Subject: New 22U server cabinet, knocked down for site assembly

Hello all,

Our installers need a floor-standing 22U server cabinet for small offices, about 3,000 a year. Many sites have stairs and passages only 500 mm clear, so it must arrive in pieces that two people can carry, none over 35 kg, and be bolted together there. Assembled, it may take up 700 mm in width, 1,150 mm in depth and 1,350 mm in height, handles included.

It takes 19-inch equipment to EIA-310, with 9.5 mm square holes. The distance from front to rear mounting faces must adjust from 160 to 750 mm. Standing in place it carries 700 kg. We also roll it across a room with 120 kg inside. Loose kit of up to 10 kg may lie anywhere on the bottom panels.

The equipment gives off about 1 kW and has its own fans, blowing front to back. Air should warm by no more than 15 K. Air openings in the doors and top must stay under 12 mm wide.

Staff want to read the status lights with the front closed. Doors and sides lock, and should resist a 100 N tug. Unlocked, they must lift off without tools, at 12 kg or less each. The front door must hang on either side. Cables enter at top and bottom without rubbing on metal. All metalwork must be earthed, and some sites will bolt the cabinet to the floor. It lives indoors in dry rooms.

We need to buy it at 320 euros or less. Our manufacturer cuts, punches, stamps, folds, rolls, welds, machines and paints metal. It has regular suppliers for castings, forgings, extrusions, tube, mouldings, rubber, springs, glass, locks and standard hardware.

Regards,
Purchasing, network installations

# The design

**What the loads and the stairs ask for**

I design for 800 kg standing and 150 kg rolling, to keep some margin over the brief. With 72.3 kg of cabinet and the load centred, each of four supports carries (800 + 72.3) × 9.81 / 4 = 2,139 N standing and 545 N rolling. Each mounting rail takes a quarter of the equipment, 1,962 N.

**A frame that goes up the stairs**

1. **Two finished sides, joined on site.** A welded body loses at once. A 19-inch panel is 482.6 wide, so a 500 passage would leave under 9 mm a side for the frame. I bolt each side frame together in the factory with its panel in it. It is about 85 mm thick, and four cross members join the two on site.

2. **Aluminium extrusions for posts and members.** Closed members in folded steel would need a seam and nut plates at 16 ends. An extrusion brings its screw ports with it, so an end only needs sawing and tapping M8. One 45 × 55 profile in 6063-T6 serves all eight horizontal members, which saves a die and serves the price. It includes a ledge for roof and floor and a groove for the side panel.

3. **Die-cast corners that fit either hand.** The A380 corners are alike on both sides of their diagonal, so one casting serves all four bottom corners and another all four top ones. Tongues 4 mm long enter the members and locate them, and the M8 screws clamp. Post holes are 8.4, a close fit, because the posts set the opening between the rails.

**Carrying 800 kg at any depth**

4. **Rails on side beams.** Rails fixed to the posts could not move. Four steel channels, 76 × 20 × 1.5, run from front post to rear post with holes every 25 mm. The worst case has the rails closest together: 981 N × 392 mm on about 3,100 mm³ gives about 125 MPa, against a yield of 235 for S235.

5. **Rails in 1.5 galvanised steel.** They have 66 square holes in columns 465.1 apart. The opening is 451.5, which leaves 1.5 over the standard's 450 for scatter in the frame. The zinc lets the screws in the beams' earthing cage nuts make contact.

6. **Feet for standing, casters for rolling.** Four 75 kg casters cannot carry 800 kg. M12 feet in the bottom corners lift the wheels 9 mm clear, with all 18 mm of the boss's thread still engaged. The posts' flanges stand on the corner beside the foot. The casters bolt to 3 mm plates, and their outer screws also reach the side members. Under these plates lie two outriggers, flat bars of 680 × 40 × 8 with a foot at each end as a pad. Half the cabinet's weight on one pad, with 150 kg inside, bends its bar with 1,090 × 73 / 427 = 186 MPa, against a yield of 235.

**Seeing in, breathing, and keeping hands out**

7. **Glass between two slotted strips.** A mesh door would pass more air but hide the lights. A full glass door would pass none. I put a 5 mm tempered pane between steel strips 84 wide, with 6 mm slots at 45°, one every 22 mm. The glass has no holes. It lies between foam tapes under folded clamps.

8. **Adhesive at the hinge edge.** The pane and lock side hang from the hinge strip with about 19 N·m. Foam tape creeps under a steady load, so a polyurethane bead 960 long is there to take it. On the 4 mm flat between the chamfers of the pane's edge that makes 6 × 19,100 / (4 × 960²) = 0.031 MPa, to be checked against the adhesive's limit for lasting load before release.

9. **Perforated rear, vented roof.** The rear door has 3,216 holes of 8 mm, or 1,617 cm². The roof's 378 vents of 9.5 square add 341 cm² and also take M6 cage nuts. Brush entries close the cable slots.

**Off without tools, on either side**

10. **Pin hinges.** The lower 6 mm pin has a collar that carries the door. The upper one is sprung and pulled down by a bent tail. Every corner has a pivot hole, so a door turned over hangs on the other side. A guard behind three front slots keeps a wire away from the tail.

11. **Side panels hook in at the foot.** Two sprung slide latches hold the edges and a cam lock holds the top. The latch springs are light, about 3 to 7 N over the 7 mm stroke.

12. **Earth through the paint.** Serrated washers bond the frame, the outriggers and the locks. Doors and side panels have leads with push-on ends, which pull off by hand.

**How each family is made at 3,000 a year**

- Posts and members: extruded, sawn, tapped, drilled where nuts are pressed in, powder coated.
- Corners: pressure die-cast with draft, then drilled and tapped.
- Doors, side panels, floor, beams and glass clamps: punched and folded on standard tools, which avoids large press tools. The roof is punched and stays flat.
- Rails: 12,000 × 0.99 m is almost 12 km a year, enough for roll forming.
- Hinge brackets: 18,000 a year, so stamped.
- Outriggers: sawn from flat bar, drilled, tapped and powder coated.
- Latches in PA6-GF30, corner caps and badge in ABS: moulded.
- Hinge pins: bent or headed from wire, hardened and zinc plated. Springs: coiled to our drawings. Lock cams: stamped and plated.
- Bought: glass, tapes, adhesive, locks, casters, feet, brushes, fasteners.

**Order of assembly**

1. In the factory, bolt each side frame round its panel. Weld the door fittings, coat the steel, then glaze the front door. Glue the badge to its cross member.
2. On site, push the cross members onto the tongues between the side frames and bolt them.
3. Screw on the corner caps from inside, while roof and floor are still open.
4. Fit caster plates, floor panel, casters, outriggers and feet, with the outriggers' pads 5 mm off the floor.
5. Fit the side beams, then the rails at the chosen depth.
6. Hang both doors with their upper pins pulled down, and screw on the roof.
7. Roll into place, lower the feet and then the outriggers' pads, connect earth, and load from the bottom up.

**Check against the brief**

- Size: met. 606 wide over the side locks (680 with outriggers), 1,011 deep over handle and rear lock, 1,196 high on lowered feet.
- Passage and carrying: met. A side frame is about 85 thick and weighs about 15 kg.
- EIA-310, 22U: met, with a 451.5 opening.
- Depth 160 to 750: met, 140 to 830. Between the ranges of neighbouring beam holes a single rail misses about 1 mm, which the rail opposite makes up.
- 700 kg standing: to be tested. The beams are at about 125 MPa at 800 kg. I estimate under 100 MPa in the bottom corners against a yield of 160.
- 120 kg rolling: missed over a sill. On a flat floor each caster carries 48 kg of its 75. Over a sill two wheels could briefly see 96. At 150 kg it is 111, so casters rated for 125 must replace them. Their hole pattern and height have to be settled first, and then the thickness of the caster plates. Taller ones need longer feet, and their wheels must still swing clear of these.
- 10 kg on the bottom: met on the floor panel, with about 83 MPa at its free edge, where DC01 yields at 140 or more. To be tested on the 52 mm strip of caster plate outside each cable slot.
- 1 kW at 15 K: to be tested. It needs 1,000 / (1.2 × 1,005 × 15) = 55 l/s. The front's 77 open slots total 179 cm², so air would pass at 3.1 m/s if it all came that way. With slots at twice the pitch, 40 would be open, and it would be 5.9 m/s. This is the price of the glass. A heat run must show whether the pane must shrink too.
- Air openings: met, 9.5 wide at most.
- Lights visible: partly met. The tinted glass shows the middle 428 mm of a 482.6 panel; lights on its ears are hidden behind the strips. The badge, 70 × 20, sits on the upper cross member, since on the pane it would cover part of the lowest unit. I ask the buyer if ear lights matter, since a wider pane costs slots.
- 100 N tug: about 20 MPa at a latch tongue; the locks are to be tested.
- Lift-off without tools: met. The front door is heaviest, about 8.5 kg.
- Either side: met, but the handle then points up, and the earth tab and lead must be moved to other studs.
- Cables: met. The brushes' rim is 3 mm deep, as the caster plates are thick, and lines the whole edge at top and bottom. A rim of 1.2, enough for the roof, would leave 1.8 mm of steel below for a sharply bent cable to touch.
- Earthing: frame, rails, doors, side panels, outriggers, roof and floor have bonds, whose resistance is to be tested. So have the locks, through serrated washers under their nuts. The badge is plastic, since a glued metal one would have no bond.
- Floor fixing: met, four 14 mm holes for M12 anchors, 420 × 510 apart, which run on through the outriggers.
- Dry rooms: met, every metal part is coated, plated, blackened or stainless.
- Price: not costed. That must be done against the 320 euros before release. The shared profile, two-handed corners, flat roof and standard punching serve it.

Weak spots: empty and on its casters alone, the cabinet would tip sideways at about 709 N × 203.5 / 1,183 = 122 N at the top edge. The outriggers' pads, 327 mm from its centre, raise this to 709 × 327 / 1,183 = 196 N once they are lowered. While it rolls they hang 5 mm clear, so it leans 2.3° before they catch it. With its centre of mass about 600 up, that costs 24 mm: 709 × 303 / 1,183 = 182 N. Over a higher sill the pads must be wound up, and the 122 N holds again. This stays open, and I ask the buyer how high the sills are. Exposed sites should anchor it. The caster plates have little margin when the wheels trail inward, and must be thickened to suit the sill load. The doors have no gasket.

**What holds it back**

The stronger casters, with caster plates and feet to suit, are not in the model that follows. They hold up its release, and so do the costing and the check of the adhesive.

design.py (build123d, millimetres) builds the pieces and their assembly, and ends with product, the parts list, where each made piece names the folder of its shop programs. Its other words: bodies: what moves as one, the first standing still; joins: how the copies of a body hold; joints: a tree, each at 0 in the pose drawn; stops: copies that meet at the end of a range; rolls: how it runs on the floor; springs: their two ends; cables: drawn only; order: each copy with the way it comes from, and how far; show: about six seconds of the product at work; along: threaded on before the wire is fixed; carries: the load of its use; yearly: how many are made in a year; spec: the ratings, loads, sizes and flows of such a product. Part 1 of 2:

FILE: design.py
"""22U knock-down server cabinet: a bolted aluminium frame with steel doors, panels and rails."""
from math import radians, tan
from build123d import *
from build123d.topology import SkipClean

WIDTH, DEPTH, HEIGHT, BODY_H = 600, 1000, 1183, 1112
MID = HEIGHT - BODY_H / 2
ON = (Align.CENTER, Align.CENTER, Align.MIN)
UNDER = (Align.CENTER, Align.CENTER, Align.MAX)
M4_HOLE, M6_HOLE, M8_HOLE, M8_CLOSE, M8_CORE, CLINCH_HOLE = 4.5, 6.6, 9, 8.4, 6.8, 8.7
DRAFT = 1

# Frame. u and v run inward from the side and from the front; w runs away from the posts' ends.
MEMBER_W, MEMBER_H, MEMBER_FACE, CHAMFER, CROWN_R = 45, 55, 25, 30, 100
MEMBER_WALL, LEDGE_W, LEDGE_T = 1.8, 66, 3.5
GROOVE_U, GROOVE_W, GROOVE_D = 18, 6, 9  # takes the side panel's lip and lock cam
PORT_U, PORT_WS, PORT_R, PORT_TAP = 28, (24, 41), 6, 20  # screw ports, both above the corner's rim for a straight driver
COVER_T = 1.2
LEDGE_TOP = MEMBER_H - COVER_T
CORNER, CORNER_R, RIM_H = 78, 6, 20
CORNER_FLOOR, CORNER_RIM, CORNER_END, INNER_R, RIB_T, RIB_H, BLEND_R = 5, 2.5, 5, 24, 5.5, 44, 2.5
SPIGOT_T, SPIGOT_L, SPIGOT_PLAY = 3, 4, 0.2
BOSS_AT, BOSS_THREAD, ROOF_THREAD, FOOT_THREAD, BOSS_WALL, SEAT_R = 64, 18, 6, 12, 4.5, 6.7
CAP, CAP_T = 73, 1.8
PEG_AT, PEG_SEAT, PEG_WALL, PEG_HOLE, PEG_CORE = 39, 44, 4.5, 3.4, 8.2  # the cap is screwed on from inside
SIDE_L, CROSS_L, POST_L = DEPTH - 2 * CORNER, WIDTH - 2 * CORNER, BODY_H - 2 * MEMBER_H
POST_W, POST_FRONT = 22, 27
POST_WALL, POST_BOX, POST_PORTS = 2, (37, 70), [(12, 43.5), (12, 63.5)]
FIN_T, CATCH_U, STOP_V, STRIKE_T, STRIKE_RAMP = 3, 6, 90, 4, 5

# Rails to EIA-310-E: 22U, 9.5 square holes in columns 465.1 apart, and 450 or more between the rails at the frame's scatter.
U, UNITS, SQUARE, HOLE_SPAN, OPENING, PANEL_W = 44.45, 22, 9.5, 465.1, 451.5, 482.6
U_HOLES = (-15.875, 0, 15.875)
RAIL_T, RAIL_L, RAIL_X, RAIL_Y, RAIL_D = 1.5, 990, 250, 357, 62
RAIL_FLANGE, RAIL_BACK, RAIL_LIP, LIP_HOLE = RAIL_X - OPENING / 2, 16.5, 22, 48
RAIL_SLOT, RAIL_SLOT_AT = (30, M6_HOLE), 22
U_MIDS = [U * (k - (UNITS - 1) / 2) for k in range(UNITS)]
BEAM_U, BEAM_V = WIDTH / 2 - RAIL_X - RAIL_T, 48  # the post's flange that the beam lies on
BEAM_L, BEAM_H, BEAM_Z, BEAM_FLANGE = DEPTH - 2 * BEAM_V, 76, 9 * U, 20
BEAM_PITCH, BEAM_HOLES, RAIL_SET = (25, U / 2), (33, 3), 325
BEAM_SCREW_V, BEAM_SCREW_PITCH, BEAM_SLOT, BEAM_PLAY = 58, 40, (10, M6_HOLE), 2  # the slots take up the frame's scatter
FLANGE_L = DEPTH - 2 * (POST_BOX[1] + BEAM_PLAY)

# Roof and floor.
COVER_PLAY, COVER_HOLE = 1, 7.5  # a side, and round an M6 screw: room for the bolted frame's scatter
COVER_W, COVER_L = WIDTH - 2 * (MEMBER_W + COVER_PLAY), DEPTH - 2 * (MEMBER_W + COVER_PLAY)
BOSS_X, BOSS_Y = WIDTH / 2 - BOSS_AT, DEPTH / 2 - BOSS_AT
VENT_X, VENT_PITCH, VENT_COUNT = 103, (14.5, 23), (9, 21)
FAN_HOLES = [(x, y) for x in (-208, 208) for y in (-160, 0, 160)] + [(0, y) for y in (-225, -75, 75, 225)]
CABLE_SLOT, CABLE_Y = (344, 60), 372
BRUSH, BRUSH_STUD, BRUSH_RIM = (380, 76, 8), 182, 2
FLOOR_L = 380
FLOOR_W = FLOOR_L - 2 * COVER_PLAY
LEDGE_X, FLOOR_SCREW_Y, PLATE_SCREW_Y = 246, 150, 225
PLATE_T, PLATE_FLANGE, FOOT_HOLE, EARTH_AT, ANCHOR_AT = 3, 20, 14, (170, 290), (210, 255)
UNDERSIDE = MID - POST_L / 2 - LEDGE_TOP - PLATE_T
OUTRIGGER, OUTRIGGER_SCREW_X, PAD_X, PAD_Z = (680, 40, 8), 180, 327, 5  # the pads hang clear of the floor while the cabinet rolls
CASTER_X, CASTER_Y, CASTER_PITCH, CASTER_PLATE = 228.5, 350, (35, 52), (48, 67, 2.5)
WHEEL_D, WHEEL_W, TRAIL, AXLE_D = 50, 18, 25, 6
BRAKE_AT, BRAKE_L, BRAKE_T, BRAKE_SWING = (0, 13, -16.5), 46, 2, 7
FOOT_Z, FOOT_L, FOOT_PAD, FOOT_PITCH = 36, 100, (26, 10), 1.75
FOOT_LIFT = 9  # how far the feet raise the casters, with all of the boss's thread engaged

# Doors. x runs toward the hinge, y up and z inward from the outer skin.
DOOR_W, DOOR_H, DOOR_D, DOOR_T, DOOR_R, DOOR_V, DOOR_GAP = 596, 994, 20, 1.2, 2, 1, 3
DOOR_LIP, BUMPER, BUMPER_AT = 12, (8, 6.5), (-290.5, 250)  # locked, the bumpers on the lip are squeezed by 0.5
STRIP_W, SLOT_X, SLOT, SLOTS, SLOT_ANGLE = 84, 260, (40, 6), 43, 45
GLASS_T, LAP, TAPE_T, BLOCK, GLASS_PLAY = 5, 15, 1.5, (3, 5), 2  # the pane lies between tapes and rubber blocks, and touches no steel
GLASS_W, GLASS_H, GLASS_Z = DOOR_W - 2 * (STRIP_W - LAP), DOOR_H - 2 * (DOOR_T + BLOCK[0]), DOOR_T + TAPE_T
CLAMP_L, CLAMP_T, CLAMP_X, CLAMP_FOOT, CLAMP_YS = 960, 1, 239, 5.5, (-450, -150, 150, 450)
CLAMP_HOLE, STUD_FLANGE, NUT_FLANGE = 6, (5.5, 0.8), (10, 0.8)
CLAMP_H, CLAMP_WEB, CLAMP_TIP = GLASS_T + 2 * TAPE_T, GLASS_W / 2 + GLASS_PLAY - CLAMP_X, GLASS_W / 2 - LAP - CLAMP_X
BEAD = (GLASS_PLAY, CLAMP_L, CLAMP_H - CLAMP_T)  # adhesive between the pane's hinge edge and its clamp: it keeps the door square, where tape alone would creep
GUARD, GUARD_AT = (33, 80), (SLOT_X + 1.5, 10 * U)
BADGE = (70, 20, 1)  # fits the flat face of the upper front member
MESH_D, MESH_PITCH, MESH_COLUMNS, BANDS, BAND_ROWS = 8, 14, 30, 18, 3
PIVOT, PIN_D, PIN_HOLE, PIN_REACH, SPACER_D = 12, 6, 6.4, 12, 11
PIVOT_X, PIVOT_Z = WIDTH / 2 - PIVOT, PIVOT - DOOR_V
CLIP, CLIP_Z = (11, 5, 0.7), 6.5  # E-clip to DIN 6799: outside, groove, thickness
PIN_TRAVEL, PIN_BEND, PIN_TAIL, CROSS_PIN_D, WASHER_T = 10, 9, 20, 2.5, 1.6
HINGE_SPRING = dict(wire=0.9, outer=10.8, active_coils=6, free_length=35, fitted_length=28)
BRACKET, BRACKET_T = (13, 20, 17), 2  # width, leg, shelf
CROSS_PIN_Y = DOOR_H / 2 - DOOR_T - BRACKET_T - CROSS_PIN_D / 2
WASHER_Y = CROSS_PIN_Y - CROSS_PIN_D / 2 - WASHER_T
SHELF_Y = WASHER_Y - HINGE_SPRING["fitted_length"]
PIN_SHANK = DOOR_H / 2 + PIN_REACH - SHELF_Y + 4
PIN_CROSS = DOOR_H / 2 + PIN_REACH - CROSS_PIN_Y
DOOR_EARTH_X, DOOR_SWING = 250, 196
LEAD_LOOP = (100, -450, 65)  # a door's earth lead lies in a loop, slack over the whole swing

# Locks: the usual 19 x 16 double-D cut-out and a 7 mm square drive.
LOCK_D, LOCK_FLATS, LOCK_HOLE, LOCK_HEAD, PLUG_D, DRIVE = 19, 16, (19.4, 16.4), (24, 3), 12, 7
HANDLE_AT, ESCUTCHEON, LEVER, KEY_DROP = (-265, 31.5), (91, 30, 6), (70, 19, 5), 15.5
RECESS_Z, LEVER_Z, LEVER_PIVOT, LEVER_LIFT, HANDLE_STUD = -2.5, -3.2, (0, 6, -5.7), 35, -61
REAR_LOCK_AT = (HANDLE_AT[0], 0)
LOCK_WASHER = (24, 19.3, 1)  # serrated: it cuts through the coat, and so bonds the lock
CAM_T, CAM_W, LONG_CAM, SHORT_CAM = 3, 20, 41, 21
DOOR_CAM_Z, SIDE_CAM_Z = POST_FRONT + STRIKE_T - DOOR_V, 17

# Side panels, with x along the cabinet, y up and z inward. A latch's origin is on the panel's edge.
SIDE_W, SIDE_H, SIDE_T, SIDE_LOCK_Y, LATCH_Y = SIDE_L - 4, POST_L - 4, 1, 468, 254
SIDE_D, SIDE_TOP, SIDE_LIP, SIDE_LIP_L, SIDE_EARTH = 17, 12, 8, 800, (-380, 8)
BEZEL, BEZEL_X, CUP, CUP_X, LATCH_WALL = (47, 28, 2), -29.5, (19, 22, 7.5), -24, 1.5
LATCH_TRAVEL, LATCH_PLAY, BOLT_H, TONGUE, TONGUE_W, TONGUE_Z = 7, 0.3, 16.5, 6.5, 18, 6.5
TONGUE_T, RAMP_TOP = 2, 16.3
LATCH_WINDOW, WINDOW_X = (CUP[0] + LATCH_TRAVEL, CUP[1] + 0.7), CUP_X - LATCH_TRAVEL / 2
LATCH_SPRING = dict(wire=0.5, outer=5.5, active_coils=8, free_length=21, fitted_length=15.5)
LANCE, SPRING_Z, NOTCH_Z = (7, 5), 4.1, 5.5
SPRING_X = CUP_X - CUP[0] / 2 - LATCH_SPRING["fitted_length"]
LANCE_X = SPRING_X - SIDE_T / 2 + LANCE[0] / 2

# Serrated washers to DIN 6798 A (outside, bore, thickness), ring terminals and 6.3 x 0.8 tabs to DIN 46244 for the earth bonds
SERRATED = {4: (8, 4.3, 0.5), 5: (10, 5.3, 0.6), 6: (11, 6.4, 0.7), 8: (14, 8.4, 0.8)}
LUG_T, LUG_BARREL, LUG_REACH = 0.8, (5, 10), 18
TAB_W, TAB_X, TAB_H, TAB_GRIP, RECEPTACLE = 6.3, 7, 14, 7.5, (4, 9, 20)

# The sample load.
PATCH_US, SERVER_US = (21, 20), (18, 16)
PORT_XS = [group + 15.6 * (k - 2.5) for group in (-160, -53, 53, 160) for k in range(6)]
SERVER_W, SERVER_EAR = 446, 12
SERVER_D, SHELF_T = 650, 1.5


# ---- Frame

def member_outline():
    with BuildSketch() as outline:
        with BuildLine():
            Polyline((0, MEMBER_FACE), (0, 0), (MEMBER_W, 0), (MEMBER_W, MEMBER_H), (CHAMFER, MEMBER_H))
            RadiusArc((0, MEMBER_FACE), (CHAMFER, MEMBER_H), CROWN_R)
        make_face()
    return outline.sketch


MEMBER_PORTS = [(PORT_U, w) for w in PORT_WS]


def member_section():
    with BuildSketch() as hollow:
        offset(member_outline(), -MEMBER_WALL)
        with Locations(*MEMBER_PORTS):
            Circle(PORT_R, mode=Mode.SUBTRACT)
        with Locations((PORT_U, 0)):
            Rectangle(MEMBER_WALL, 2 * MEMBER_H, mode=Mode.SUBTRACT)
        with Locations((GROOVE_U - GROOVE_W / 2 - MEMBER_WALL, 0)):
            Rectangle(GROOVE_W + 2 * MEMBER_WALL, GROOVE_D + MEMBER_WALL, align=Align.MIN, mode=Mode.SUBTRACT)
    with BuildSketch() as section:
        add(member_outline())
        for void in hollow.faces().sort_by(SortBy.AREA)[-2:]:
            add(void.fillet_2d(0.6, void.vertices()), mode=Mode.SUBTRACT)
        with Locations((MEMBER_W, LEDGE_TOP - LEDGE_T)):
            Rectangle(LEDGE_W - MEMBER_W, LEDGE_T, align=Align.MIN)
        with Locations((GROOVE_U, 0)):
            Rectangle(GROOVE_W, 2 * GROOVE_D, mode=Mode.SUBTRACT)
        with Locations(*MEMBER_PORTS):
            Circle(M8_CORE / 2, mode=Mode.SUBTRACT)
    return section.sketch


def post_section():
    front, back = POST_BOX
    with BuildSketch() as section:
        with Locations((0, front)):
            Rectangle(POST_W, back - front, align=Align.MIN)
        with Locations((POST_W / 2, (front + back) / 2)):
            Rectangle(POST_W - 2 * POST_WALL, POST_PORTS[1][1] - POST_PORTS[0][1], mode=Mode.SUBTRACT)
        with Locations(*POST_PORTS):
            Circle(PORT_R)
            Circle(M8_CORE / 2, mode=Mode.SUBTRACT)
        with Locations((0, POST_FRONT)):
            Rectangle(POST_WALL, CORNER - POST_FRONT, align=Align.MIN)
            Rectangle(STRIKE_T, front - POST_FRONT, align=Align.MIN)
            Polygon((0, 0), (POST_W, 0), (POST_W, POST_WALL), (POST_W - STRIKE_RAMP, STRIKE_T), (0, STRIKE_T), align=None)  # the door's cam rides up behind this lip
        with Locations((0, CORNER - POST_WALL)):
            Rectangle(CATCH_U, POST_WALL, align=Align.MIN)  # the latch's catch
        with Locations((SIDE_D + 0.2, back)):
            Rectangle(POST_WALL, STOP_V - back, align=Align.MIN)  # the side panel's stop
        with Locations((POST_W, back - FIN_T)):
            Rectangle(BEAM_U - POST_W, FIN_T, align=Align.MIN)
        with Locations((BEAM_U - FIN_T, BEAM_V)):
            Rectangle(FIN_T, back - BEAM_V, align=Align.MIN)  # carries the side beams, and stands on the corner next to the foot
    return section.sketch


def profile(section, length, ports):
    """A length of extrusion with its screw ports tapped M8 at both ends."""
    with BuildPart() as bar:
        extrude(section, length / 2, both=True)
        with Locations(*[(x, y, end * (length - PORT_TAP) / 2) for x, y in ports for end in (-1, 1)]):
            Cylinder(4, PORT_TAP, mode=Mode.SUBTRACT)
    return bar.part


FIN_HOLES = [(BEAM_U, BEAM_SCREW_V, end * BEAM_Z + side * BEAM_SCREW_PITCH / 2) for end in (-1, 1) for side in (-1, 1)]
LEDGE_YS = [end * y for y in (FLOOR_SCREW_Y, PLATE_SCREW_Y, CASTER_Y - CASTER_PITCH[1] / 2, CASTER_Y + CASTER_PITCH[1] / 2) for end in (-1, 1)]
LEDGE_HOLES = [(WIDTH / 2 - LEDGE_X, LEDGE_TOP, y) for y in LEDGE_YS]


def make_post():
    with BuildPart() as post:
        add(profile(post_section(), POST_L, POST_PORTS))
        with Locations(*[Location(at, (0, 90, 0)) for at in FIN_HOLES]):
            Hole(CLINCH_HOLE / 2, FIN_T)
    return post.part


def make_cross_member():
    return profile(member_section(), CROSS_L, MEMBER_PORTS)


def make_top_member():
    return profile(member_section(), SIDE_L, MEMBER_PORTS)


def make_bottom_member():
    with BuildPart() as member:
        add(make_top_member())
        with Locations(*[Location(at, (-90, 0, 0)) for at in LEDGE_HOLES]):
            Hole(CLINCH_HOLE / 2, LEDGE_T)
    return member.part


DIAGONAL = Plane((0, 0, 0), z_dir=(1, -1, 0))
CORNER_POST_HOLES = POST_PORTS + [(v, u) for u, v in POST_PORTS]  # both pairs, so that it fits either hand


def seat_v(w):
    """Where the square seat for a screw head at height w stands on the corner's drafted end wall."""
    return CORNER - CORNER_END + (w - SEAT_R - 0.3) * tan(radians(DRAFT))


def floor_cores(thread):
    """What is cored from the posts' side: the hollows under both bosses."""
    with BuildPart() as cores:
        for at, d, depth in ((BOSS_AT, thread + 2.4, LEDGE_TOP - BOSS_THREAD), (PEG_AT, PEG_CORE, PEG_SEAT - PEG_WALL)):
            with BuildSketch(), Locations((at, at)):
                Circle(d / 2)
            extrude(amount=depth, taper=DRAFT)
    return cores.part


def end_cores():
    """The screw holes in the end wall that meets the side member."""
    with BuildPart() as cores:
        for u, w in MEMBER_PORTS:
            with BuildSketch(Plane.XZ.offset(-CORNER)), Locations((u, w)):
                Circle(M8_HOLE / 2 + 0.2)
            extrude(amount=CORNER - seat_v(w), taper=2 * DRAFT)
    return cores.part


def spigots():
    """Two tongues that enter the side member's hollows: they carry and locate it, so the screws only clamp."""
    inset = MEMBER_WALL + SPIGOT_PLAY
    with BuildPart() as tongues:
        with BuildSketch(Plane.XZ.offset(-CORNER)):
            for u, top in ((inset, RIM_H), (MEMBER_W - inset - SPIGOT_T, MEMBER_H - inset)):
                with Locations((u, inset)):
                    RectangleRounded(SPIGOT_T, top - inset, 1, align=Align.MIN)
        extrude(amount=-SPIGOT_L, taper=3 * DRAFT)
    return tongues.part


def corner_plan():
    """Large enough for the slides to form both end faces over the whole height."""
    with BuildSketch() as plan:
        Rectangle(CORNER + 1, CORNER + 1, align=Align.MIN)
        fillet(plan.vertices().sort_by_distance((0, 0, 0))[-1], INNER_R)
        fillet(plan.vertices().sort_by_distance((0, 0, 0))[0], CORNER_R)
    return plan.sketch


def roof_boss():
    """Tied to both end walls by ribs."""
    with BuildPart() as boss:
        with BuildSketch():
            SlotCenterPoint((51, 70.5), (BOSS_AT - 3, BOSS_AT + 2), RIB_T)
        extrude(amount=RIB_H, taper=DRAFT)
        mirror(about=DIAGONAL)
        with BuildSketch(), Locations((BOSS_AT, BOSS_AT)):
            Circle(ROOF_THREAD / 2 + BOSS_WALL)
        extrude(amount=LEDGE_TOP, taper=DRAFT)
    return boss.part


def foot_boss():
    """Both end walls run on at full height and blend into it, so that the members' ledges bear right beside the foot."""
    inside = CORNER - CORNER_END
    with BuildSketch() as tray:
        Rectangle(inside, inside, align=Align.MIN)
        with Locations((BOSS_AT, BOSS_AT)):
            Circle(FOOT_THREAD / 2 + BOSS_WALL, mode=Mode.SUBTRACT)
            Rectangle(CORNER, CORNER, align=Align.MIN, mode=Mode.SUBTRACT)
        fillet(tray.vertices().sort_by_distance((BOSS_AT, BOSS_AT, 0))[:2], BLEND_R)
    with BuildPart() as boss:
        with BuildSketch():
            add(corner_plan())
            with Locations((PEG_AT, PEG_AT)):
                Rectangle(CORNER, CORNER, align=Align.MIN, mode=Mode.INTERSECT)
            add(tray.sketch, mode=Mode.SUBTRACT)
        extrude(amount=LEDGE_TOP, taper=DRAFT)
    return boss.part


def corner_casting(thread, boss):
    """An open tray, alike on both sides of its diagonal."""
    with BuildPart() as end:
        with BuildSketch(), Locations((0, CORNER - CORNER_END)):
            Rectangle(MEMBER_W, 2 * CORNER_END, align=Align.MIN)
        extrude(amount=MEMBER_H, taper=DRAFT)
        extrude(Plane.XZ * member_outline(), 2 * CORNER, dir=(0, 1, 0), mode=Mode.INTERSECT)
        for u, w in MEMBER_PORTS:
            with BuildSketch(Plane.XZ.offset(-seat_v(w))), Locations((u, w)):
                Circle(SEAT_R)
            extrude(amount=-2)
        add(end_cores(), mode=Mode.SUBTRACT)
    with BuildPart() as corner:
        with BuildSketch():
            add(corner_plan())
        extrude(amount=RIM_H, taper=DRAFT)
        with BuildSketch(Plane.XY.offset(RIM_H)), Locations((CORNER_RIM, CORNER_RIM)):
            RectangleRounded(2 * CORNER, 2 * CORNER, CORNER_R - CORNER_RIM, align=Align.MIN)
        extrude(amount=CORNER_FLOOR - RIM_H, taper=2.5, mode=Mode.SUBTRACT)
        add([end.part, mirror(end.part, DIAGONAL, mode=Mode.PRIVATE), boss])
        with BuildSketch(), Locations((PEG_AT, PEG_AT)):
            Circle(PEG_CORE / 2 + 2.2)
        extrude(amount=PEG_SEAT, taper=DRAFT)
        with BuildSketch():
            SlotCenterPoint(((PEG_AT + BOSS_AT) / 2,) * 2, (BOSS_AT - 2, BOSS_AT - 2), RIB_T)
        extrude(amount=RIB_H - 2, taper=DRAFT)
        Box(CORNER, CORNER, MEMBER_H, align=Align.MIN, mode=Mode.INTERSECT)
        floor = corner.faces().filter_by(Plane.XY).group_by(Axis.Z)[1]
        fillet([edge for edge in floor.edges() if edge.is_interior], 1)
        add([spigots(), mirror(spigots(), DIAGONAL, mode=Mode.PRIVATE)])
        add(floor_cores(thread), mode=Mode.SUBTRACT)
    return corner.part


def corner_joint(thread, boss):
    """Each has a pivot hole, so a door that is turned over hangs on the other side."""
    with BuildPart() as corner:
        add(corner_casting(thread, boss))
        for at, d in ((BOSS_AT, thread), (PEG_AT, PEG_HOLE), (PIVOT, PIN_HOLE)):
            with Locations((at, at)):
                Hole(d / 2)
        with Locations(*CORNER_POST_HOLES):
            Hole(M8_CLOSE / 2, CORNER_FLOOR)  # a close fit: the posts set the rails' opening
    return corner.part


def make_top_corner():
    return corner_joint(ROOF_THREAD, roof_boss())

def make_bottom_corner():
    return corner_joint(FOOT_THREAD, foot_boss())


def cap_dome(inset=0):
    """The members' outline carried round the corner, moved in and down by inset."""
    crown = member_outline().edges().filter_by(GeomType.CIRCLE)[0]
    with BuildPart() as dome:
        with BuildSketch(Plane.XY.offset(RIM_H)), Locations((CORNER, CORNER)):
            RectangleRounded(2 * CORNER, 2 * CORNER, CORNER_R)
        extrude(amount=MEMBER_FACE - RIM_H, taper=DRAFT)
        add(dome.faces().sort_by(Axis.Z)[-1])
        for u, w, _ in (crown @ 0.5, (CHAMFER, MEMBER_H, 0)):
            with BuildSketch(Plane.XY.offset(w)), Locations((CORNER, CORNER)):
                RectangleRounded(2 * (CORNER - u), 2 * (CORNER - u), CORNER_R)
        loft()
    return Pos(inset, inset, -inset) * dome.part


def cap_outside():
    inner = MEMBER_W + 0.5
    with BuildPart() as cap:
        with BuildSketch(Plane.XY.offset(RIM_H)):
            Polygon((-2, -2), (CAP, -2), (CAP, inner), (inner, inner), (inner, CAP), (-2, CAP), align=None)
        extrude(amount=MEMBER_H - RIM_H + 1, taper=DRAFT)
        add(cap_dome(), mode=Mode.INTERSECT)
    return cap.part

def cap_peg():
    """The boss for the cap's tapping screw."""
    root = MEMBER_H - CAP_T
    with BuildPart() as peg:
        with BuildSketch(Plane.XZ):
            Polygon((1.2, PEG_SEAT), (2.9, PEG_SEAT), (3.05, root), (1.1, root), align=None)
        revolve(axis=Axis.Z)
    return Pos(PEG_AT, PEG_AT) * peg.part


def make_corner_cap():
    with BuildPart() as cap:
        add(cap_outside())
        add(cap_dome(CAP_T), mode=Mode.SUBTRACT)
        add(cap_peg())
    return cap.part


# ---- Sheet metal. Each piece has one face on z = 0 and folds toward +z.

def folded(plane, path, t, r, length):
    """Sheet of thickness t whose middle follows path, bent to the inside radius r."""
    with BuildPart() as sheet:
        with BuildSketch(plane):
            with BuildLine():
                FilletPolyline(path, radius=r + t / 2)
            trace(line_width=t)
        extrude(amount=length / 2, both=True)
    return sheet.part


def channel(plane, width, legs, t, r, length):
    side = (width - t) / 2
    return folded(plane, [(-side, legs), (-side, t / 2), (side, t / 2), (side, legs)], t, r, length)


def lock_hole(angle=0):
    with BuildSketch() as hole:
        Circle(LOCK_HOLE[0] / 2)
        Rectangle(*LOCK_HOLE, rotation=angle, mode=Mode.INTERSECT)
    return hole.sketch


RAIL_HOLES = [mid + step for mid in U_MIDS for step in U_HOLES]
BEAM_SLOTS = [(end * (DEPTH / 2 - BEAM_SCREW_V), side * BEAM_SCREW_PITCH / 2) for end in (-1, 1) for side in (-1, 1)]


def make_rail():
    t = RAIL_T
    with BuildPart() as rail:
        add(folded(Plane.YZ, [(t / 2, RAIL_FLANGE), (t / 2, t / 2), (RAIL_D - t / 2, t / 2), (RAIL_D - t / 2, RAIL_BACK - t / 2),
                              (RAIL_D - RAIL_LIP, RAIL_BACK - t / 2)], t, t, RAIL_L))
        with Locations(*[(x, 0, RAIL_X - HOLE_SPAN / 2) for x in RAIL_HOLES]):
            Box(SQUARE, 4 * t, SQUARE, mode=Mode.SUBTRACT)
        with Locations(*[(x, LIP_HOLE, RAIL_BACK) for x in RAIL_HOLES]):
            Box(SQUARE, SQUARE, 4 * t, mode=Mode.SUBTRACT)
        with BuildSketch(), Locations(*[(x, RAIL_SLOT_AT) for x in U_MIDS]):
            SlotOverall(*RAIL_SLOT, rotation=90)
        extrude(amount=t, mode=Mode.SUBTRACT)
    return rail.part


def make_side_beam():
    """Its web runs on past the flanges and lies flat on the posts."""
    t = RAIL_T
    with BuildPart() as beam:
        add(channel(Plane.YZ, BEAM_H, BEAM_FLANGE, t, t, FLANGE_L))
        Box(BEAM_L, BEAM_H - 4 * t, t, align=ON)
        with GridLocations(*BEAM_PITCH, *BEAM_HOLES):
            Box(SQUARE, SQUARE, 4 * t, mode=Mode.SUBTRACT)
        with BuildSketch(), Locations(*BEAM_SLOTS):
            SlotOverall(*BEAM_SLOT)
        extrude(amount=t, mode=Mode.SUBTRACT)
    return beam.part


def make_roof():
    with BuildPart() as roof:
        with BuildSketch():
            Rectangle(COVER_W, COVER_L)
            with GridLocations(0, 2 * CABLE_Y, 1, 2):
                Rectangle(*CABLE_SLOT, mode=Mode.SUBTRACT)
            with GridLocations(2 * BRUSH_STUD, 2 * CABLE_Y, 2, 2):
                Circle(2, mode=Mode.SUBTRACT)
            with GridLocations(2 * BOSS_X, 2 * BOSS_Y, 2, 2):
                Circle(COVER_HOLE / 2, mode=Mode.SUBTRACT)
            with Locations(*FAN_HOLES):
                Circle(M4_HOLE / 2, mode=Mode.SUBTRACT)
        extrude(amount=COVER_T)
        with GridLocations(2 * VENT_X, 0, 2, 1), GridLocations(*VENT_PITCH, *VENT_COUNT):
            Box(SQUARE, SQUARE, 4 * COVER_T, mode=Mode.SUBTRACT)  # the vents take M6 cage nuts
    return roof.part


def make_floor_panel():
    with BuildPart() as floor:
        add(channel(Plane.YZ, FLOOR_W, PLATE_FLANGE, COVER_T, COVER_T, COVER_W))
        with GridLocations(2 * LEDGE_X, 2 * FLOOR_SCREW_Y, 2, 2):
            Hole(COVER_HOLE / 2, COVER_T)
    return floor.part


# The caster plate's origin is the middle of its cable slot.
CASTER_HOLES = [(side * (CASTER_X - CASTER_PITCH[0] / 2), CASTER_Y + end * CASTER_PITCH[1] / 2 - CABLE_Y) for side in (-1, 1) for end in (-1, 1)]
PLATE_EARTHS = [(side * EARTH_AT[0], EARTH_AT[1] - CABLE_Y) for side in (-1, 1)]  # one for the bonds, one for the building's earth
PLATE_HOLES = {CLINCH_HOLE: CASTER_HOLES, 6: PLATE_EARTHS, 4: [(-BRUSH_STUD, 0), (BRUSH_STUD, 0)],
               M6_HOLE: [(side * OUTRIGGER_SCREW_X, ANCHOR_AT[1] - CABLE_Y) for side in (-1, 1)],
               COVER_HOLE: [(side * LEDGE_X, y - CABLE_Y) for side in (-1, 1) for y in LEDGE_YS if y > FLOOR_L / 2],
               FOOT_HOLE: [(side * x, y - CABLE_Y) for x, y in ((BOSS_X, BOSS_Y), ANCHOR_AT) for side in (-1, 1)]}  # feet, and M12 floor anchors
PLATE_ENDS = (FLOOR_L / 2 - CABLE_Y, COVER_L / 2 - CABLE_Y)


def make_caster_plate():
    t, (inner, outer) = PLATE_T, PLATE_ENDS
    with BuildPart() as plate:
        add(folded(Plane.YZ, [(inner + t / 2, PLATE_FLANGE), (inner + t / 2, t / 2), (outer, t / 2)], t, t, COVER_W))
        Box(*CABLE_SLOT, 4 * t, mode=Mode.SUBTRACT)
        for d, places in PLATE_HOLES.items():
            with Locations(*places):
                Hole(d / 2, t)
    return plate.part


def make_outrigger():
    """A flat bar under the caster plate, tapped for a pad at each end; the floor anchors pass through it."""
    with BuildPart() as bar:
        Box(*OUTRIGGER, align=ON)
        for x, d in ((PAD_X, FOOT_THREAD), (ANCHOR_AT[0], FOOT_HOLE), (OUTRIGGER_SCREW_X, 6)):
            with GridLocations(2 * x, 0, 2, 1):
                Hole(d / 2)
    return bar.part


def make_side_panel():
    t, y = SIDE_T, (SIDE_H - SIDE_T) / 2
    with BuildPart() as panel:
        add(channel(Plane.XZ, SIDE_W, SIDE_D, t, t, SIDE_H - 4 * t))
        add(folded(Plane.YZ, [(y, SIDE_TOP), (y, t / 2), (-y, t / 2), (-y, SIDE_D - 2 * t)], t, t, SIDE_W - 4 * t))
        add(folded(Plane.YZ, [(-y, SIDE_D / 2), (-y, SIDE_D - t / 2), (-y + t / 2 - SIDE_LIP, SIDE_D - t / 2)], t, t, SIDE_LIP_L))  # hooks into the groove
        extrude(Pos(0, SIDE_LOCK_Y) * lock_hole(90), t, mode=Mode.SUBTRACT)
        with Locations(Location((SIDE_EARTH[0], -y, SIDE_EARTH[1]), (90, 0, 0))):
            Hole(2, t)
        for edge in LATCH_SEATS:
            with Locations(edge * Pos(WINDOW_X, 0)):
                Box(*LATCH_WINDOW, 4 * t, mode=Mode.SUBTRACT)
            with Locations(edge * Pos(0, 0, NOTCH_Z)):
                Box(4 * t, TONGUE_W + 2, SIDE_D, align=ON, mode=Mode.SUBTRACT)
            with Locations(edge * Pos(LANCE_X, 0)):  # lanced tab, the spring's seat
                Box(*LANCE, 4 * t, mode=Mode.SUBTRACT)
            with Locations(edge * Pos(SPRING_X - t / 2, 0)):
                Box(t, LANCE[1], LANCE[0] + t / 2, align=ON)
    return panel.part


LATCH_SEATS = [Location((SIDE_W / 2, LATCH_Y, 0)), Location((-SIDE_W / 2, LATCH_Y, 0), (0, 0, 180))]
DOOR_BEND = DOOR_R + DOOR_T
STRIP_EDGE, STRIP_BACK = DOOR_W / 2 - SLOT_X, DOOR_W / 2 - STRIP_W - SLOT_X  # a strip's origin is on its column of slots
SLOT_YS = [U / 2 * (k - (SLOTS - 1) / 2) for k in range(SLOTS)]
LOCK_SLOT_YS = [y for y in SLOT_YS if abs(y) > U]
HINGE_SLOT_YS = [y for y in SLOT_YS if abs(y - 9 * U) > 1]  # none across the pin guard's lower edge


def door_edge(x, lip):
    """The path of a door's upright flange at x, from its free edge to the skin."""
    x, back = x - DOOR_T / 2 * (1 if x > 0 else -1), DOOR_D - DOOR_T / 2
    return ([(x + DOOR_LIP - DOOR_T / 2, back), (x, back)] if lip else [(x, DOOR_D)]) + [(x, DOOR_T / 2)]


def hinge_holes(x):
    """The pivot and an earth stud in both end flanges, since either may be the lower one."""
    with BuildPart() as holes:
        with Locations((x, 0, PIVOT_Z)):
            Cylinder(PIN_HOLE / 2, DOOR_H, rotation=(90, 0, 0))
        with Locations((x - PIVOT_X + DOOR_EARTH_X, 0, PIVOT_Z)):
            Cylinder(2, DOOR_H, rotation=(90, 0, 0))
    return holes.part


def door_strip(hand, slot_ys):
    with BuildPart() as strip:
        add(folded(Plane.XZ, door_edge(hand * STRIP_EDGE, hand < 0) + [(hand * STRIP_BACK, DOOR_T / 2)], DOOR_T, DOOR_R, DOOR_H - 2 * DOOR_BEND))
        with Locations((hand * (STRIP_EDGE - DOOR_BEND + STRIP_BACK) / 2, 0)):
            add(channel(Plane.YZ, DOOR_H, DOOR_D, DOOR_T, DOOR_R, STRIP_W - DOOR_BEND))
        with BuildSketch(), Locations(*[(0, y) for y in slot_ys]):
            SlotOverall(*SLOT, rotation=-hand * SLOT_ANGLE)
        extrude(amount=DOOR_T, mode=Mode.SUBTRACT)
    return strip.part


def make_hinge_strip():
    with BuildPart() as strip:
        add(door_strip(1, HINGE_SLOT_YS))
        add(hinge_holes(PIVOT_X - SLOT_X), mode=Mode.SUBTRACT)
    return strip.part


def make_lock_strip():
    with BuildPart() as strip:
        add(door_strip(-1, LOCK_SLOT_YS))
        extrude(Pos(HANDLE_AT[0] + SLOT_X, HANDLE_AT[1]) * lock_hole(90), DOOR_T, mode=Mode.SUBTRACT)
        with Locations((HANDLE_AT[0] + SLOT_X, HANDLE_AT[1] + HANDLE_STUD)):
            Hole(M4_HOLE / 2, DOOR_T)
        with Locations(Location((SLOT_X - DOOR_EARTH_X, -DOOR_H / 2, PIVOT_Z), (90, 0, 0))):
            Hole(2, DOOR_T)  # earth stud
    return strip.part


def make_glass_clamp():
    """A Z that is screwed to the strip and reaches over the pane's edge."""
    t = CLAMP_T
    with BuildPart() as clamp:
        add(folded(Plane.XZ, [(CLAMP_FOOT, t / 2), (CLAMP_WEB + t / 2, t / 2), (CLAMP_WEB + t / 2, CLAMP_H + t / 2), (CLAMP_TIP, CLAMP_H + t / 2)], t, t, CLAMP_L))
        with Locations(*[(0, y) for y in CLAMP_YS]):
            Hole(CLAMP_HOLE / 2, t)
    return clamp.part


def make_pin_guard():
    """Closes the three slots in front of the hinge pin's tail, so that a locked door can't be unhinged."""
    with BuildPart() as guard:
        with BuildSketch():
            RectangleRounded(*GUARD, 2)
        extrude(amount=DOOR_T)
    return guard.part


def make_rear_door():
    """The staggered perforation is a pattern of like bands, each ending on a row of holes."""
    width, band_h = (MESH_COLUMNS + 1) * MESH_PITCH, BAND_ROWS * MESH_PITCH
    with BuildPart() as band:
        Box(width, band_h, DOOR_T, align=ON)
        for extra in (0, 1):
            with GridLocations(MESH_PITCH, MESH_PITCH, MESH_COLUMNS - 1 + extra, BAND_ROWS + extra):
                Hole(MESH_D / 2, 2 * DOOR_T)
    with BuildPart() as door:
        add(folded(Plane.XZ, door_edge(-DOOR_W / 2, True) + door_edge(DOOR_W / 2, False)[::-1], DOOR_T, DOOR_R, DOOR_H - 2 * DOOR_BEND))
        add(channel(Plane.YZ, DOOR_H, DOOR_D, DOOR_T, DOOR_R, DOOR_W - 2 * DOOR_BEND))
        add(hinge_holes(PIVOT_X), mode=Mode.SUBTRACT)
        extrude(Pos(REAR_LOCK_AT) * lock_hole(90), DOOR_T, mode=Mode.SUBTRACT)
        with GridLocations(MESH_PITCH, BANDS * band_h, MESH_COLUMNS, 2):
            Hole(MESH_D / 2, 2 * DOOR_T)
        Box(width, BANDS * band_h, 4 * DOOR_T, mode=Mode.SUBTRACT)
    with SkipClean():
        return door.part.fuse(*[place * band.part for place in GridLocations(0, band_h, 1, BANDS)], glue=True)


def make_hinge_bracket():
    (width, leg, shelf), t = BRACKET, BRACKET_T
    with BuildPart() as bracket:
        add(folded(Plane.YZ, [(-leg, t / 2), (-t / 2, t / 2), (-t / 2, shelf)], t, t, width))
        with Locations(Location((0, 0, PIVOT_Z - DOOR_T), (90, 0, 0))):
            Hole(PIN_HOLE / 2, t)
    return bracket.part


def lock_cam(reach):
    with BuildPart() as cam:
        with BuildSketch():
            with Locations(((reach - CAM_W / 2) / 2, 0)):
                SlotOverall(reach + CAM_W / 2, CAM_W)
            RectangleRounded(DRIVE + 0.2, DRIVE + 0.2, 1, mode=Mode.SUBTRACT)
        extrude(amount=CAM_T)
    return cam.part


def make_lock_cam():
    return lock_cam(LONG_CAM)


def make_door_cam():
    return lock_cam(SHORT_CAM)


def make_badge():
    with BuildPart() as badge:
        with BuildSketch():
            RectangleRounded(*BADGE[:2], 1.5)
        extrude(amount=BADGE[2])
    return badge.part


# ---- Hinges and latches

def make_top_pin():
    """Its tip is the origin; a finger pulls the bent tail down."""
    with BuildPart() as pin:
        with BuildLine(Plane.XZ):
            FilletPolyline((0, 0), (0, -PIN_SHANK - PIN_BEND), (-PIN_BEND - PIN_TAIL, -PIN_SHANK - PIN_BEND), radius=PIN_BEND)
        with BuildSketch():
            Circle(PIN_D / 2)
        sweep()
        chamfer(pin.faces().filter_by(GeomType.PLANE).edges(), 0.8)
        with Locations(Location((0, 0, -PIN_CROSS), (0, 90, 0))):
            Hole(CROSS_PIN_D / 2, PIN_D)
    return pin.part


def make_bottom_pin():
    """The collar stands on the corner joint and carries the door; an E-clip keeps the pin in the door."""
    with BuildPart() as pin:
        with Locations((0, 0, DOOR_GAP / 2)):
            Cylinder(PIN_D / 2, 2 * PIN_REACH - DOOR_GAP)
            Cylinder(SPACER_D / 2, DOOR_GAP)
        fillet(pin.edges().filter_by(GeomType.CIRCLE).group_by(SortBy.RADIUS)[-1], 0.5)
        chamfer(pin.edges().group_by(Axis.Z)[0] + pin.edges().group_by(Axis.Z)[-1], 0.8)
        with Locations((0, 0, CLIP_Z)):
            add(ring(SPACER_D, CLIP[1], CLIP[2] + 0.05), mode=Mode.SUBTRACT)
    return pin.part


def coil(spring):
    return ring(spring["outer"], spring["outer"] - 2 * spring["wire"], spring["fitted_length"])


def make_hinge_spring():
    return coil(HINGE_SPRING)


def make_latch_spring():
    return coil(LATCH_SPRING)


def make_latch_slider():
    with BuildPart() as slider:
        with BuildSketch(Plane.XY.offset(-LATCH_PLAY)), Locations((BEZEL_X, 0)):
            RectangleRounded(*BEZEL[:2], 2)
        extrude(amount=-BEZEL[2], taper=3)
        with BuildSketch(Plane.XY.offset(-LATCH_PLAY)), Locations((CUP_X, 0)):
            RectangleRounded(*CUP[:2], 2)
        extrude(amount=CUP[2] + LATCH_PLAY, taper=DRAFT)
        with BuildSketch(Plane.XY.offset(-LATCH_PLAY - BEZEL[2])), Locations((CUP_X, 0)):
            RectangleRounded(CUP[0] - 2 * LATCH_WALL, CUP[1] - 2 * LATCH_WALL, 1)
        extrude(amount=CUP[2] + LATCH_PLAY + BEZEL[2] - LATCH_WALL, taper=DRAFT, mode=Mode.SUBTRACT)  # finger pocket
        with Locations((CUP_X, 0, CUP[2])):  # screw boss
            Cone(3.1, 2.9, BOLT_H - CUP[2], align=ON)
            Cone(1.1, 1.2, BOLT_H - CUP[2], align=ON, mode=Mode.SUBTRACT)
    return slider.part


BOLT_Z = SIDE_T + LATCH_PLAY
BOLT_ROOM, SPRING_ROOM = (CUP[0] + 0.3, CUP[1] + 0.3), (LATCH_SPRING["outer"] + 1, LANCE[0] + 1.5)


def bolt_hollow():
    """Room for the slider's cup, for the spring, under the tongue, and for the screw."""
    with BuildPart() as hollow:
        for x, size, top in ((CUP_X, BOLT_ROOM, BOLT_H), (SPRING_X + 6, (24, SPRING_ROOM[0]), SPRING_ROOM[1]), (0, (2 * -CUP_X, TONGUE_W + 1), TONGUE_Z)):
            with BuildSketch(Plane.XY.offset(BOLT_Z)), Locations((x, 0)):
                RectangleRounded(*size, 1)
            extrude(amount=top - BOLT_Z, taper=DRAFT)
        with Locations((CUP_X, 0, BOLT_H)):
            Cylinder(1.6, LATCH_WALL, align=ON)
    return hollow.part


def make_latch_bolt():
    """Hood behind the panel, with the tongue in front and the spring's channel behind."""
    w = LATCH_WALL
    with BuildPart() as bolt:
        for x, size, top in ((CUP_X, (BOLT_ROOM[0] + 2 * w, BOLT_ROOM[1] + 2 * w), BOLT_H), (SPRING_X + 8, (20, SPRING_ROOM[0] + 2 * w), SPRING_ROOM[1])):
            with BuildSketch(Plane.XY.offset(BOLT_Z)), Locations((x, 0)):
                RectangleRounded(*size, w)
            extrude(amount=top + w - BOLT_Z, taper=DRAFT)
        root = CUP_X + BOLT_ROOM[0] / 2 + 0.5
        with Locations((root, 0, TONGUE_Z)):
            Box(TONGUE - root, TONGUE_W, TONGUE_T, align=(Align.MIN, Align.CENTER, Align.MIN))
        with BuildSketch(Plane.XY.offset(TONGUE_Z + TONGUE_T)), Locations(((root + TONGUE) / 2, 0)), GridLocations(0, 6, 1, 3):
            Rectangle(TONGUE - root, w)
        extrude(amount=RAMP_TOP - TONGUE_Z - TONGUE_T, taper=DRAFT)
        with BuildSketch(Plane.XZ):  # the lead-in that rides over the post, steep enough not to lock itself
            Polygon((TONGUE, TONGUE_Z + 0.8), (TONGUE, RAMP_TOP), (0, RAMP_TOP), align=None)
        extrude(amount=TONGUE_W, both=True, mode=Mode.SUBTRACT)
        add(bolt_hollow(), mode=Mode.SUBTRACT)
    return bolt.part


# ---- Bought parts

def ring(outside, bore, height):
    with BuildPart() as part:
        Cylinder(outside / 2, height, align=ON)
        if bore:
            Hole(bore / 2)
    return part.part


def screw(d, length, head_d, head_h, side_h, top_d, key=0):
    """A screw with a hexagon socket of size key, or a cross recess."""
    with BuildPart() as part:
        Cylinder(d / 2, length, align=UNDER)
        with BuildSketch(Plane.XZ):
            with BuildLine():
                Polyline((top_d / 2, head_h), (0, head_h), (0, 0), (head_d / 2, 0), (head_d / 2, side_h))
                RadiusArc((top_d / 2, head_h), (head_d / 2, side_h), head_d / 2)
            make_face()
        revolve(axis=Axis.Z)
        with BuildSketch(Plane.XY.offset(head_h)):
            if key:
                RegularPolygon(key / 2, 6, major_radius=False)
            else:
                with PolarLocations(0, 2, angular_range=180):
                    Rectangle(head_d / 2, head_d / 8)
        extrude(amount=-0.6 * head_h, mode=Mode.SUBTRACT)
    return part.part


def nut(d, flats, height):
    with BuildPart() as part:
        with BuildSketch():
            RegularPolygon(flats / 2, 6, major_radius=False)
            Circle(d / 2, mode=Mode.SUBTRACT)
        extrude(amount=height)
    return part.part


def make_clinch_nut():
    with BuildPart() as part:
        Cylinder(5.5, 4, align=ON)
        Cylinder(CLINCH_HOLE / 2, 0.9, align=UNDER)
        Hole(3)
    return part.part


def make_cage_nut():
    with BuildPart() as part:
        Box(13, 12, 6, align=ON)
        with GridLocations(SQUARE - 0.6, 0, 2, 1):
            Box(0.5, 7, RAIL_T - 0.1, align=UNDER)
        Hole(3)
    return part.part

def make_bumper():
    with BuildPart() as part:
        Cone(0.42 * BUMPER[0], BUMPER[0] / 2, BUMPER[1], align=UNDER)
    return part.part


def ring_terminal(d):
    barrel, length = LUG_BARREL
    with BuildPart() as lug:
        Cylinder(d, LUG_T, align=ON)
        Box(LUG_REACH - length + 1, barrel - 1, LUG_T, align=(Align.MIN, Align.CENTER, Align.MIN))
        with Locations((LUG_REACH - length / 2, 0, barrel / 2 + 0.1)):
            Cylinder(barrel / 2, length, rotation=(0, 90, 0))
        Hole(SERRATED[d][1] / 2)
    return lug.part


def make_weld_stud():
    with BuildPart() as stud:
        Cylinder(2, 8, align=ON)
        Cylinder(STUD_FLANGE[0] / 2, STUD_FLANGE[1], align=ON)
    return stud.part


def make_flange_nut():
    with BuildPart() as part:
        add([nut(4, 7, 4.5), ring(NUT_FLANGE[0], 4, NUT_FLANGE[1])])
    return part.part


def make_pin_clip():
    with BuildPart() as clip:
        add(ring(*CLIP))
        Box(CLIP[0], 0.82 * CLIP[1], 1, align=(Align.MIN, Align.CENTER, Align.MIN), mode=Mode.SUBTRACT)
    return clip.part


def make_bond_tab():
    with BuildPart() as tab:
        add(folded(Plane.XZ, [(0, LUG_T / 2), (TAB_X, LUG_T / 2), (TAB_X, TAB_H)], LUG_T, LUG_T, TAB_W))
        Cylinder(SERRATED[4][0] / 2, LUG_T, align=ON)
        Hole(SERRATED[4][1] / 2)
    return tab.part


def make_bond_plug():
    with BuildPart() as plug:
        Box(*RECEPTACLE, align=ON)
        fillet(plug.edges().filter_by(Axis.Z), 1.5)
        Box(LUG_T, TAB_W, TAB_GRIP, align=ON, mode=Mode.SUBTRACT)
    return plug.part

def make_glass():
    with BuildPart() as glass:
        Box(GLASS_W, GLASS_H, GLASS_T, align=ON)
        chamfer(glass.edges(), 0.5)
    return glass.part


def make_brush():
    """The frame's rim lines the slot, as deep as the caster plate is thick, so that cables touch no steel edge."""
    rim = [size - COVER_PLAY for size in CABLE_SLOT]
    length, width = (size - 2 * BRUSH_RIM for size in rim)
    with BuildPart() as brush:
        Box(*BRUSH, align=ON)
        Box(*rim, PLATE_T, align=UNDER)
        Box(length, width, 2 * (BRUSH[2] - 2), mode=Mode.SUBTRACT)
        Box(length, 0.6, 2 * BRUSH[2], mode=Mode.SUBTRACT)
        with GridLocations(8, 0, 42, 1):
            Box(0.6, width, 2 * BRUSH[2], mode=Mode.SUBTRACT)
        with GridLocations(2 * BRUSH_STUD, 0, 2, 1):
            Hole(M4_HOLE / 2)
    return brush.part


def hanging(length, width):
    """An oblong that hangs from the handle's spindle."""
    with BuildSketch() as oblong, Locations((0, (width - length) / 2)):
        SlotOverall(length, width, rotation=90)
    return oblong.sketch


def lock_body(cam_z, escutcheon=False):
    with BuildPart() as body:
        with BuildSketch():
            Circle(LOCK_D / 2)
            Rectangle(LOCK_FLATS, LOCK_D, mode=Mode.INTERSECT)
        extrude(amount=cam_z - 0.5)
        with BuildSketch():
            if escutcheon:
                add(hanging(*ESCUTCHEON[:2]))
            else:
                Circle(LOCK_HEAD[0] / 2)
        extrude(amount=-(ESCUTCHEON[2] if escutcheon else LOCK_HEAD[1]))
        fillet(body.edges().group_by(Axis.Z)[0], 2.5)
        if escutcheon:
            extrude(Pos(0, 0, RECESS_Z) * hanging(LEVER[0] + 1, LEVER[1] + 1), -ESCUTCHEON[2], mode=Mode.SUBTRACT)
            with Locations((0, HANDLE_STUD)):
                Cylinder(2, 8, align=ON)
        Hole(PLUG_D / 2)
    return body.part


def lock_plug(cam_z, handle=False):
    with BuildPart() as plug:
        face = RECESS_Z if handle else -LOCK_HEAD[1]
        with Locations((0, 0, face)):
            Cylinder(PLUG_D / 2 - 0.1, cam_z - face, align=ON)
            if handle:
                Cylinder(LEVER[1] / 2 - 1, 0.6, align=UNDER)
            else:
                Box(1.5, 7, 8, mode=Mode.SUBTRACT)  # keyway
        if handle:  # the lever's pivot
            with Locations(LEVER_PIVOT):
                Box(6, 2, face - LEVER_PIVOT[2], align=ON)
                Cylinder(1, 11, rotation=(0, 90, 0))
        with BuildSketch(Plane.XY.offset(cam_z)):
            RectangleRounded(DRIVE, DRIVE, 1.2)
        extrude(amount=CAM_T - 0.2)
        with Locations((0, 0, cam_z + CAM_T)):
            Hole(2.5, 10)
    return plug.part


def make_handle():
    """Lies in the escutcheon's recess; the key lets it swing out, and then it turns the spindle."""
    with BuildPart() as lever:
        extrude(Pos(0, 0, LEVER_Z) * hanging(*LEVER[:2]), -LEVER[2])
        fillet(lever.edges().group_by(Axis.Z)[0], 2)
        with Locations((0, -KEY_DROP, LEVER_Z)):
            Cylinder(7.5, LEVER[2] + 1.5, align=UNDER)
        with Locations(lever.faces().sort_by(Axis.Z)[0].center()):
            Box(1.5, 7, 8, mode=Mode.SUBTRACT)  # keyway
        with Locations(LEVER_PIVOT):
            Cylinder(1.05, 11.2, rotation=(0, 90, 0), mode=Mode.SUBTRACT)
            with Locations((0, 0, -1.2)):
                Box(6.2, 8, LEVER[2], align=ON, mode=Mode.SUBTRACT)
            with Locations(Rot(-LEVER_LIFT, 0, 0) * Pos(0, 0, LEVER[2] / 2)):  # the heel that ends the swing
                Box(LEVER[1], LEVER[1], LEVER[2], align=ON, mode=Mode.SUBTRACT)
    return lever.part


def make_caster_mount():
    with BuildPart() as mount:
        with BuildSketch():
            RectangleRounded(*CASTER_PLATE[:2], 5)
            with GridLocations(*CASTER_PITCH, 2, 2):
                Circle(M6_HOLE / 2, mode=Mode.SUBTRACT)
        extrude(amount=-CASTER_PLATE[2])
        Cylinder(19, 8, align=UNDER)
        Cylinder(5, 14, align=UNDER)
    return mount.part


AXLE_Z = WHEEL_D / 2 - UNDERSIDE


def make_caster_fork():
    with BuildPart() as fork:
        with BuildSketch(Plane.YZ):
            with BuildLine():
                Polyline((TRAIL - 6, AXLE_Z - 5), (-15, -14), (15, -14), (TRAIL + 8, AXLE_Z))
                RadiusArc((TRAIL + 8, AXLE_Z), (TRAIL - 6, AXLE_Z - 5), 8)
            make_face()
        extrude(amount=WHEEL_W / 2 + 2.5, both=True)
        Box(WHEEL_W + 1, 4 * WHEEL_D, 4 * WHEEL_D, mode=Mode.SUBTRACT)
        with Locations((0, 0, -8)):
            Cylinder(20, 6, align=UNDER)
            Hole(5.1, 6)
        with Locations((0, TRAIL, AXLE_Z)):
            Cylinder(AXLE_D / 2, WHEEL_W + 5, rotation=(0, 90, 0))
        with Locations(Location(BRAKE_AT, (0, 90, 0))):
            Hole(BRAKE_T / 2 + 0.25, WHEEL_W)
    return fork.part


def make_caster_brake():
    """The toe lever that presses on the tread."""
    with BuildPart() as brake:
        Box(WHEEL_W, BRAKE_L, BRAKE_T, align=(Align.CENTER, Align.MIN, Align.CENTER))
        fillet(brake.edges().filter_by(Axis.Z).group_by(Axis.Y)[-1], 5)
        Cylinder(BRAKE_T / 2 + 0.2, WHEEL_W + 5, rotation=(0, 90, 0))
    return brake.part


def make_caster_wheel():
    with BuildPart() as wheel:
        Cylinder(WHEEL_D / 2, WHEEL_W)
        fillet(wheel.edges().filter_by(GeomType.CIRCLE), 3)
        Hole(AXLE_D / 2 + 0.1)
    return wheel.part


def make_foot():
    with BuildPart() as foot:
        Cylinder(FOOT_PAD[0] / 2, FOOT_PAD[1], align=ON)
        chamfer(foot.edges().filter_by(GeomType.CIRCLE), 1)
        with BuildSketch():
            RegularPolygon(6.5, 6, major_radius=False)
        extrude(amount=FOOT_PAD[1] + 5)
        Cylinder(FOOT_THREAD / 2, FOOT_L, align=ON)
    return foot.part


# The sample load: its origin is in the rails' face, at the middle of its lowest U.

def make_patch_panel():
    with BuildPart() as panel:
        Box(PANEL_W, 2, U - 0.8, align=(Align.CENTER, Align.MAX, Align.CENTER))
        Box(430, 28, U - 10, align=(Align.CENTER, Align.MIN, Align.CENTER))
        with Locations(*[(x, -2, 15) for x in PORT_XS]):
            Box(14.6, 1.6, 6.5)  # label holders
        with Locations(*[(x, 0, 0) for x in PORT_XS]):  # RJ45 jacks
            Box(11.9, 24, 6.8, mode=Mode.SUBTRACT)
            Box(6.3, 24, 6.4, align=UNDER, mode=Mode.SUBTRACT)
        with BuildSketch(Plane.XZ), GridLocations(HOLE_SPAN, 2 * U_HOLES[2], 2, 2):
            Circle(M6_HOLE / 2)
        extrude(amount=2, mode=Mode.SUBTRACT)
    return panel.part


def make_server():
    front, tall = 2 * U - 0.8, 2 * U - 2 * SHELF_T - 0.8
    with BuildPart() as server:
        with Locations((0, 0, U / 2)):
            Box(SERVER_W, SERVER_D, tall, align=(Align.CENTER, Align.MIN, Align.CENTER))
            Box(PANEL_W, SERVER_EAR, front, align=(Align.CENTER, Align.MAX, Align.CENTER))
        with BuildSketch(Plane.XZ.offset(SERVER_EAR)), Locations((0, U / 2)), GridLocations(0, 58, 1, 2):
            with Locations((-10, 0)), GridLocations(7, 7, 10, 3):
                Rectangle(4.5, 4.5)
            with GridLocations(220, 0, 2, 1):
                Rectangle(104, 22)
        extrude(amount=-3, mode=Mode.SUBTRACT)  # vents and drive bays
        for x, y, height in ((-215, SERVER_EAR, front - 6), (-150, 50, 38), (150, 50, 38), (215, SERVER_EAR, front - 6)):
            with BuildSketch(Plane.YZ.offset(x)), Locations((-y, U / 2)):
                Rectangle(10, height)
        loft(ruled=True)  # bezel
        with BuildSketch(Plane.XZ), GridLocations(HOLE_SPAN, 0, 2, 1):
            Circle(M6_HOLE / 2)
        extrude(amount=SERVER_EAR, mode=Mode.SUBTRACT)
    return server.part


SUPPORT_X, SUPPORT_Y, SUPPORT_T = RAIL_X - RAIL_BACK, RAIL_Y - LIP_HOLE, 4
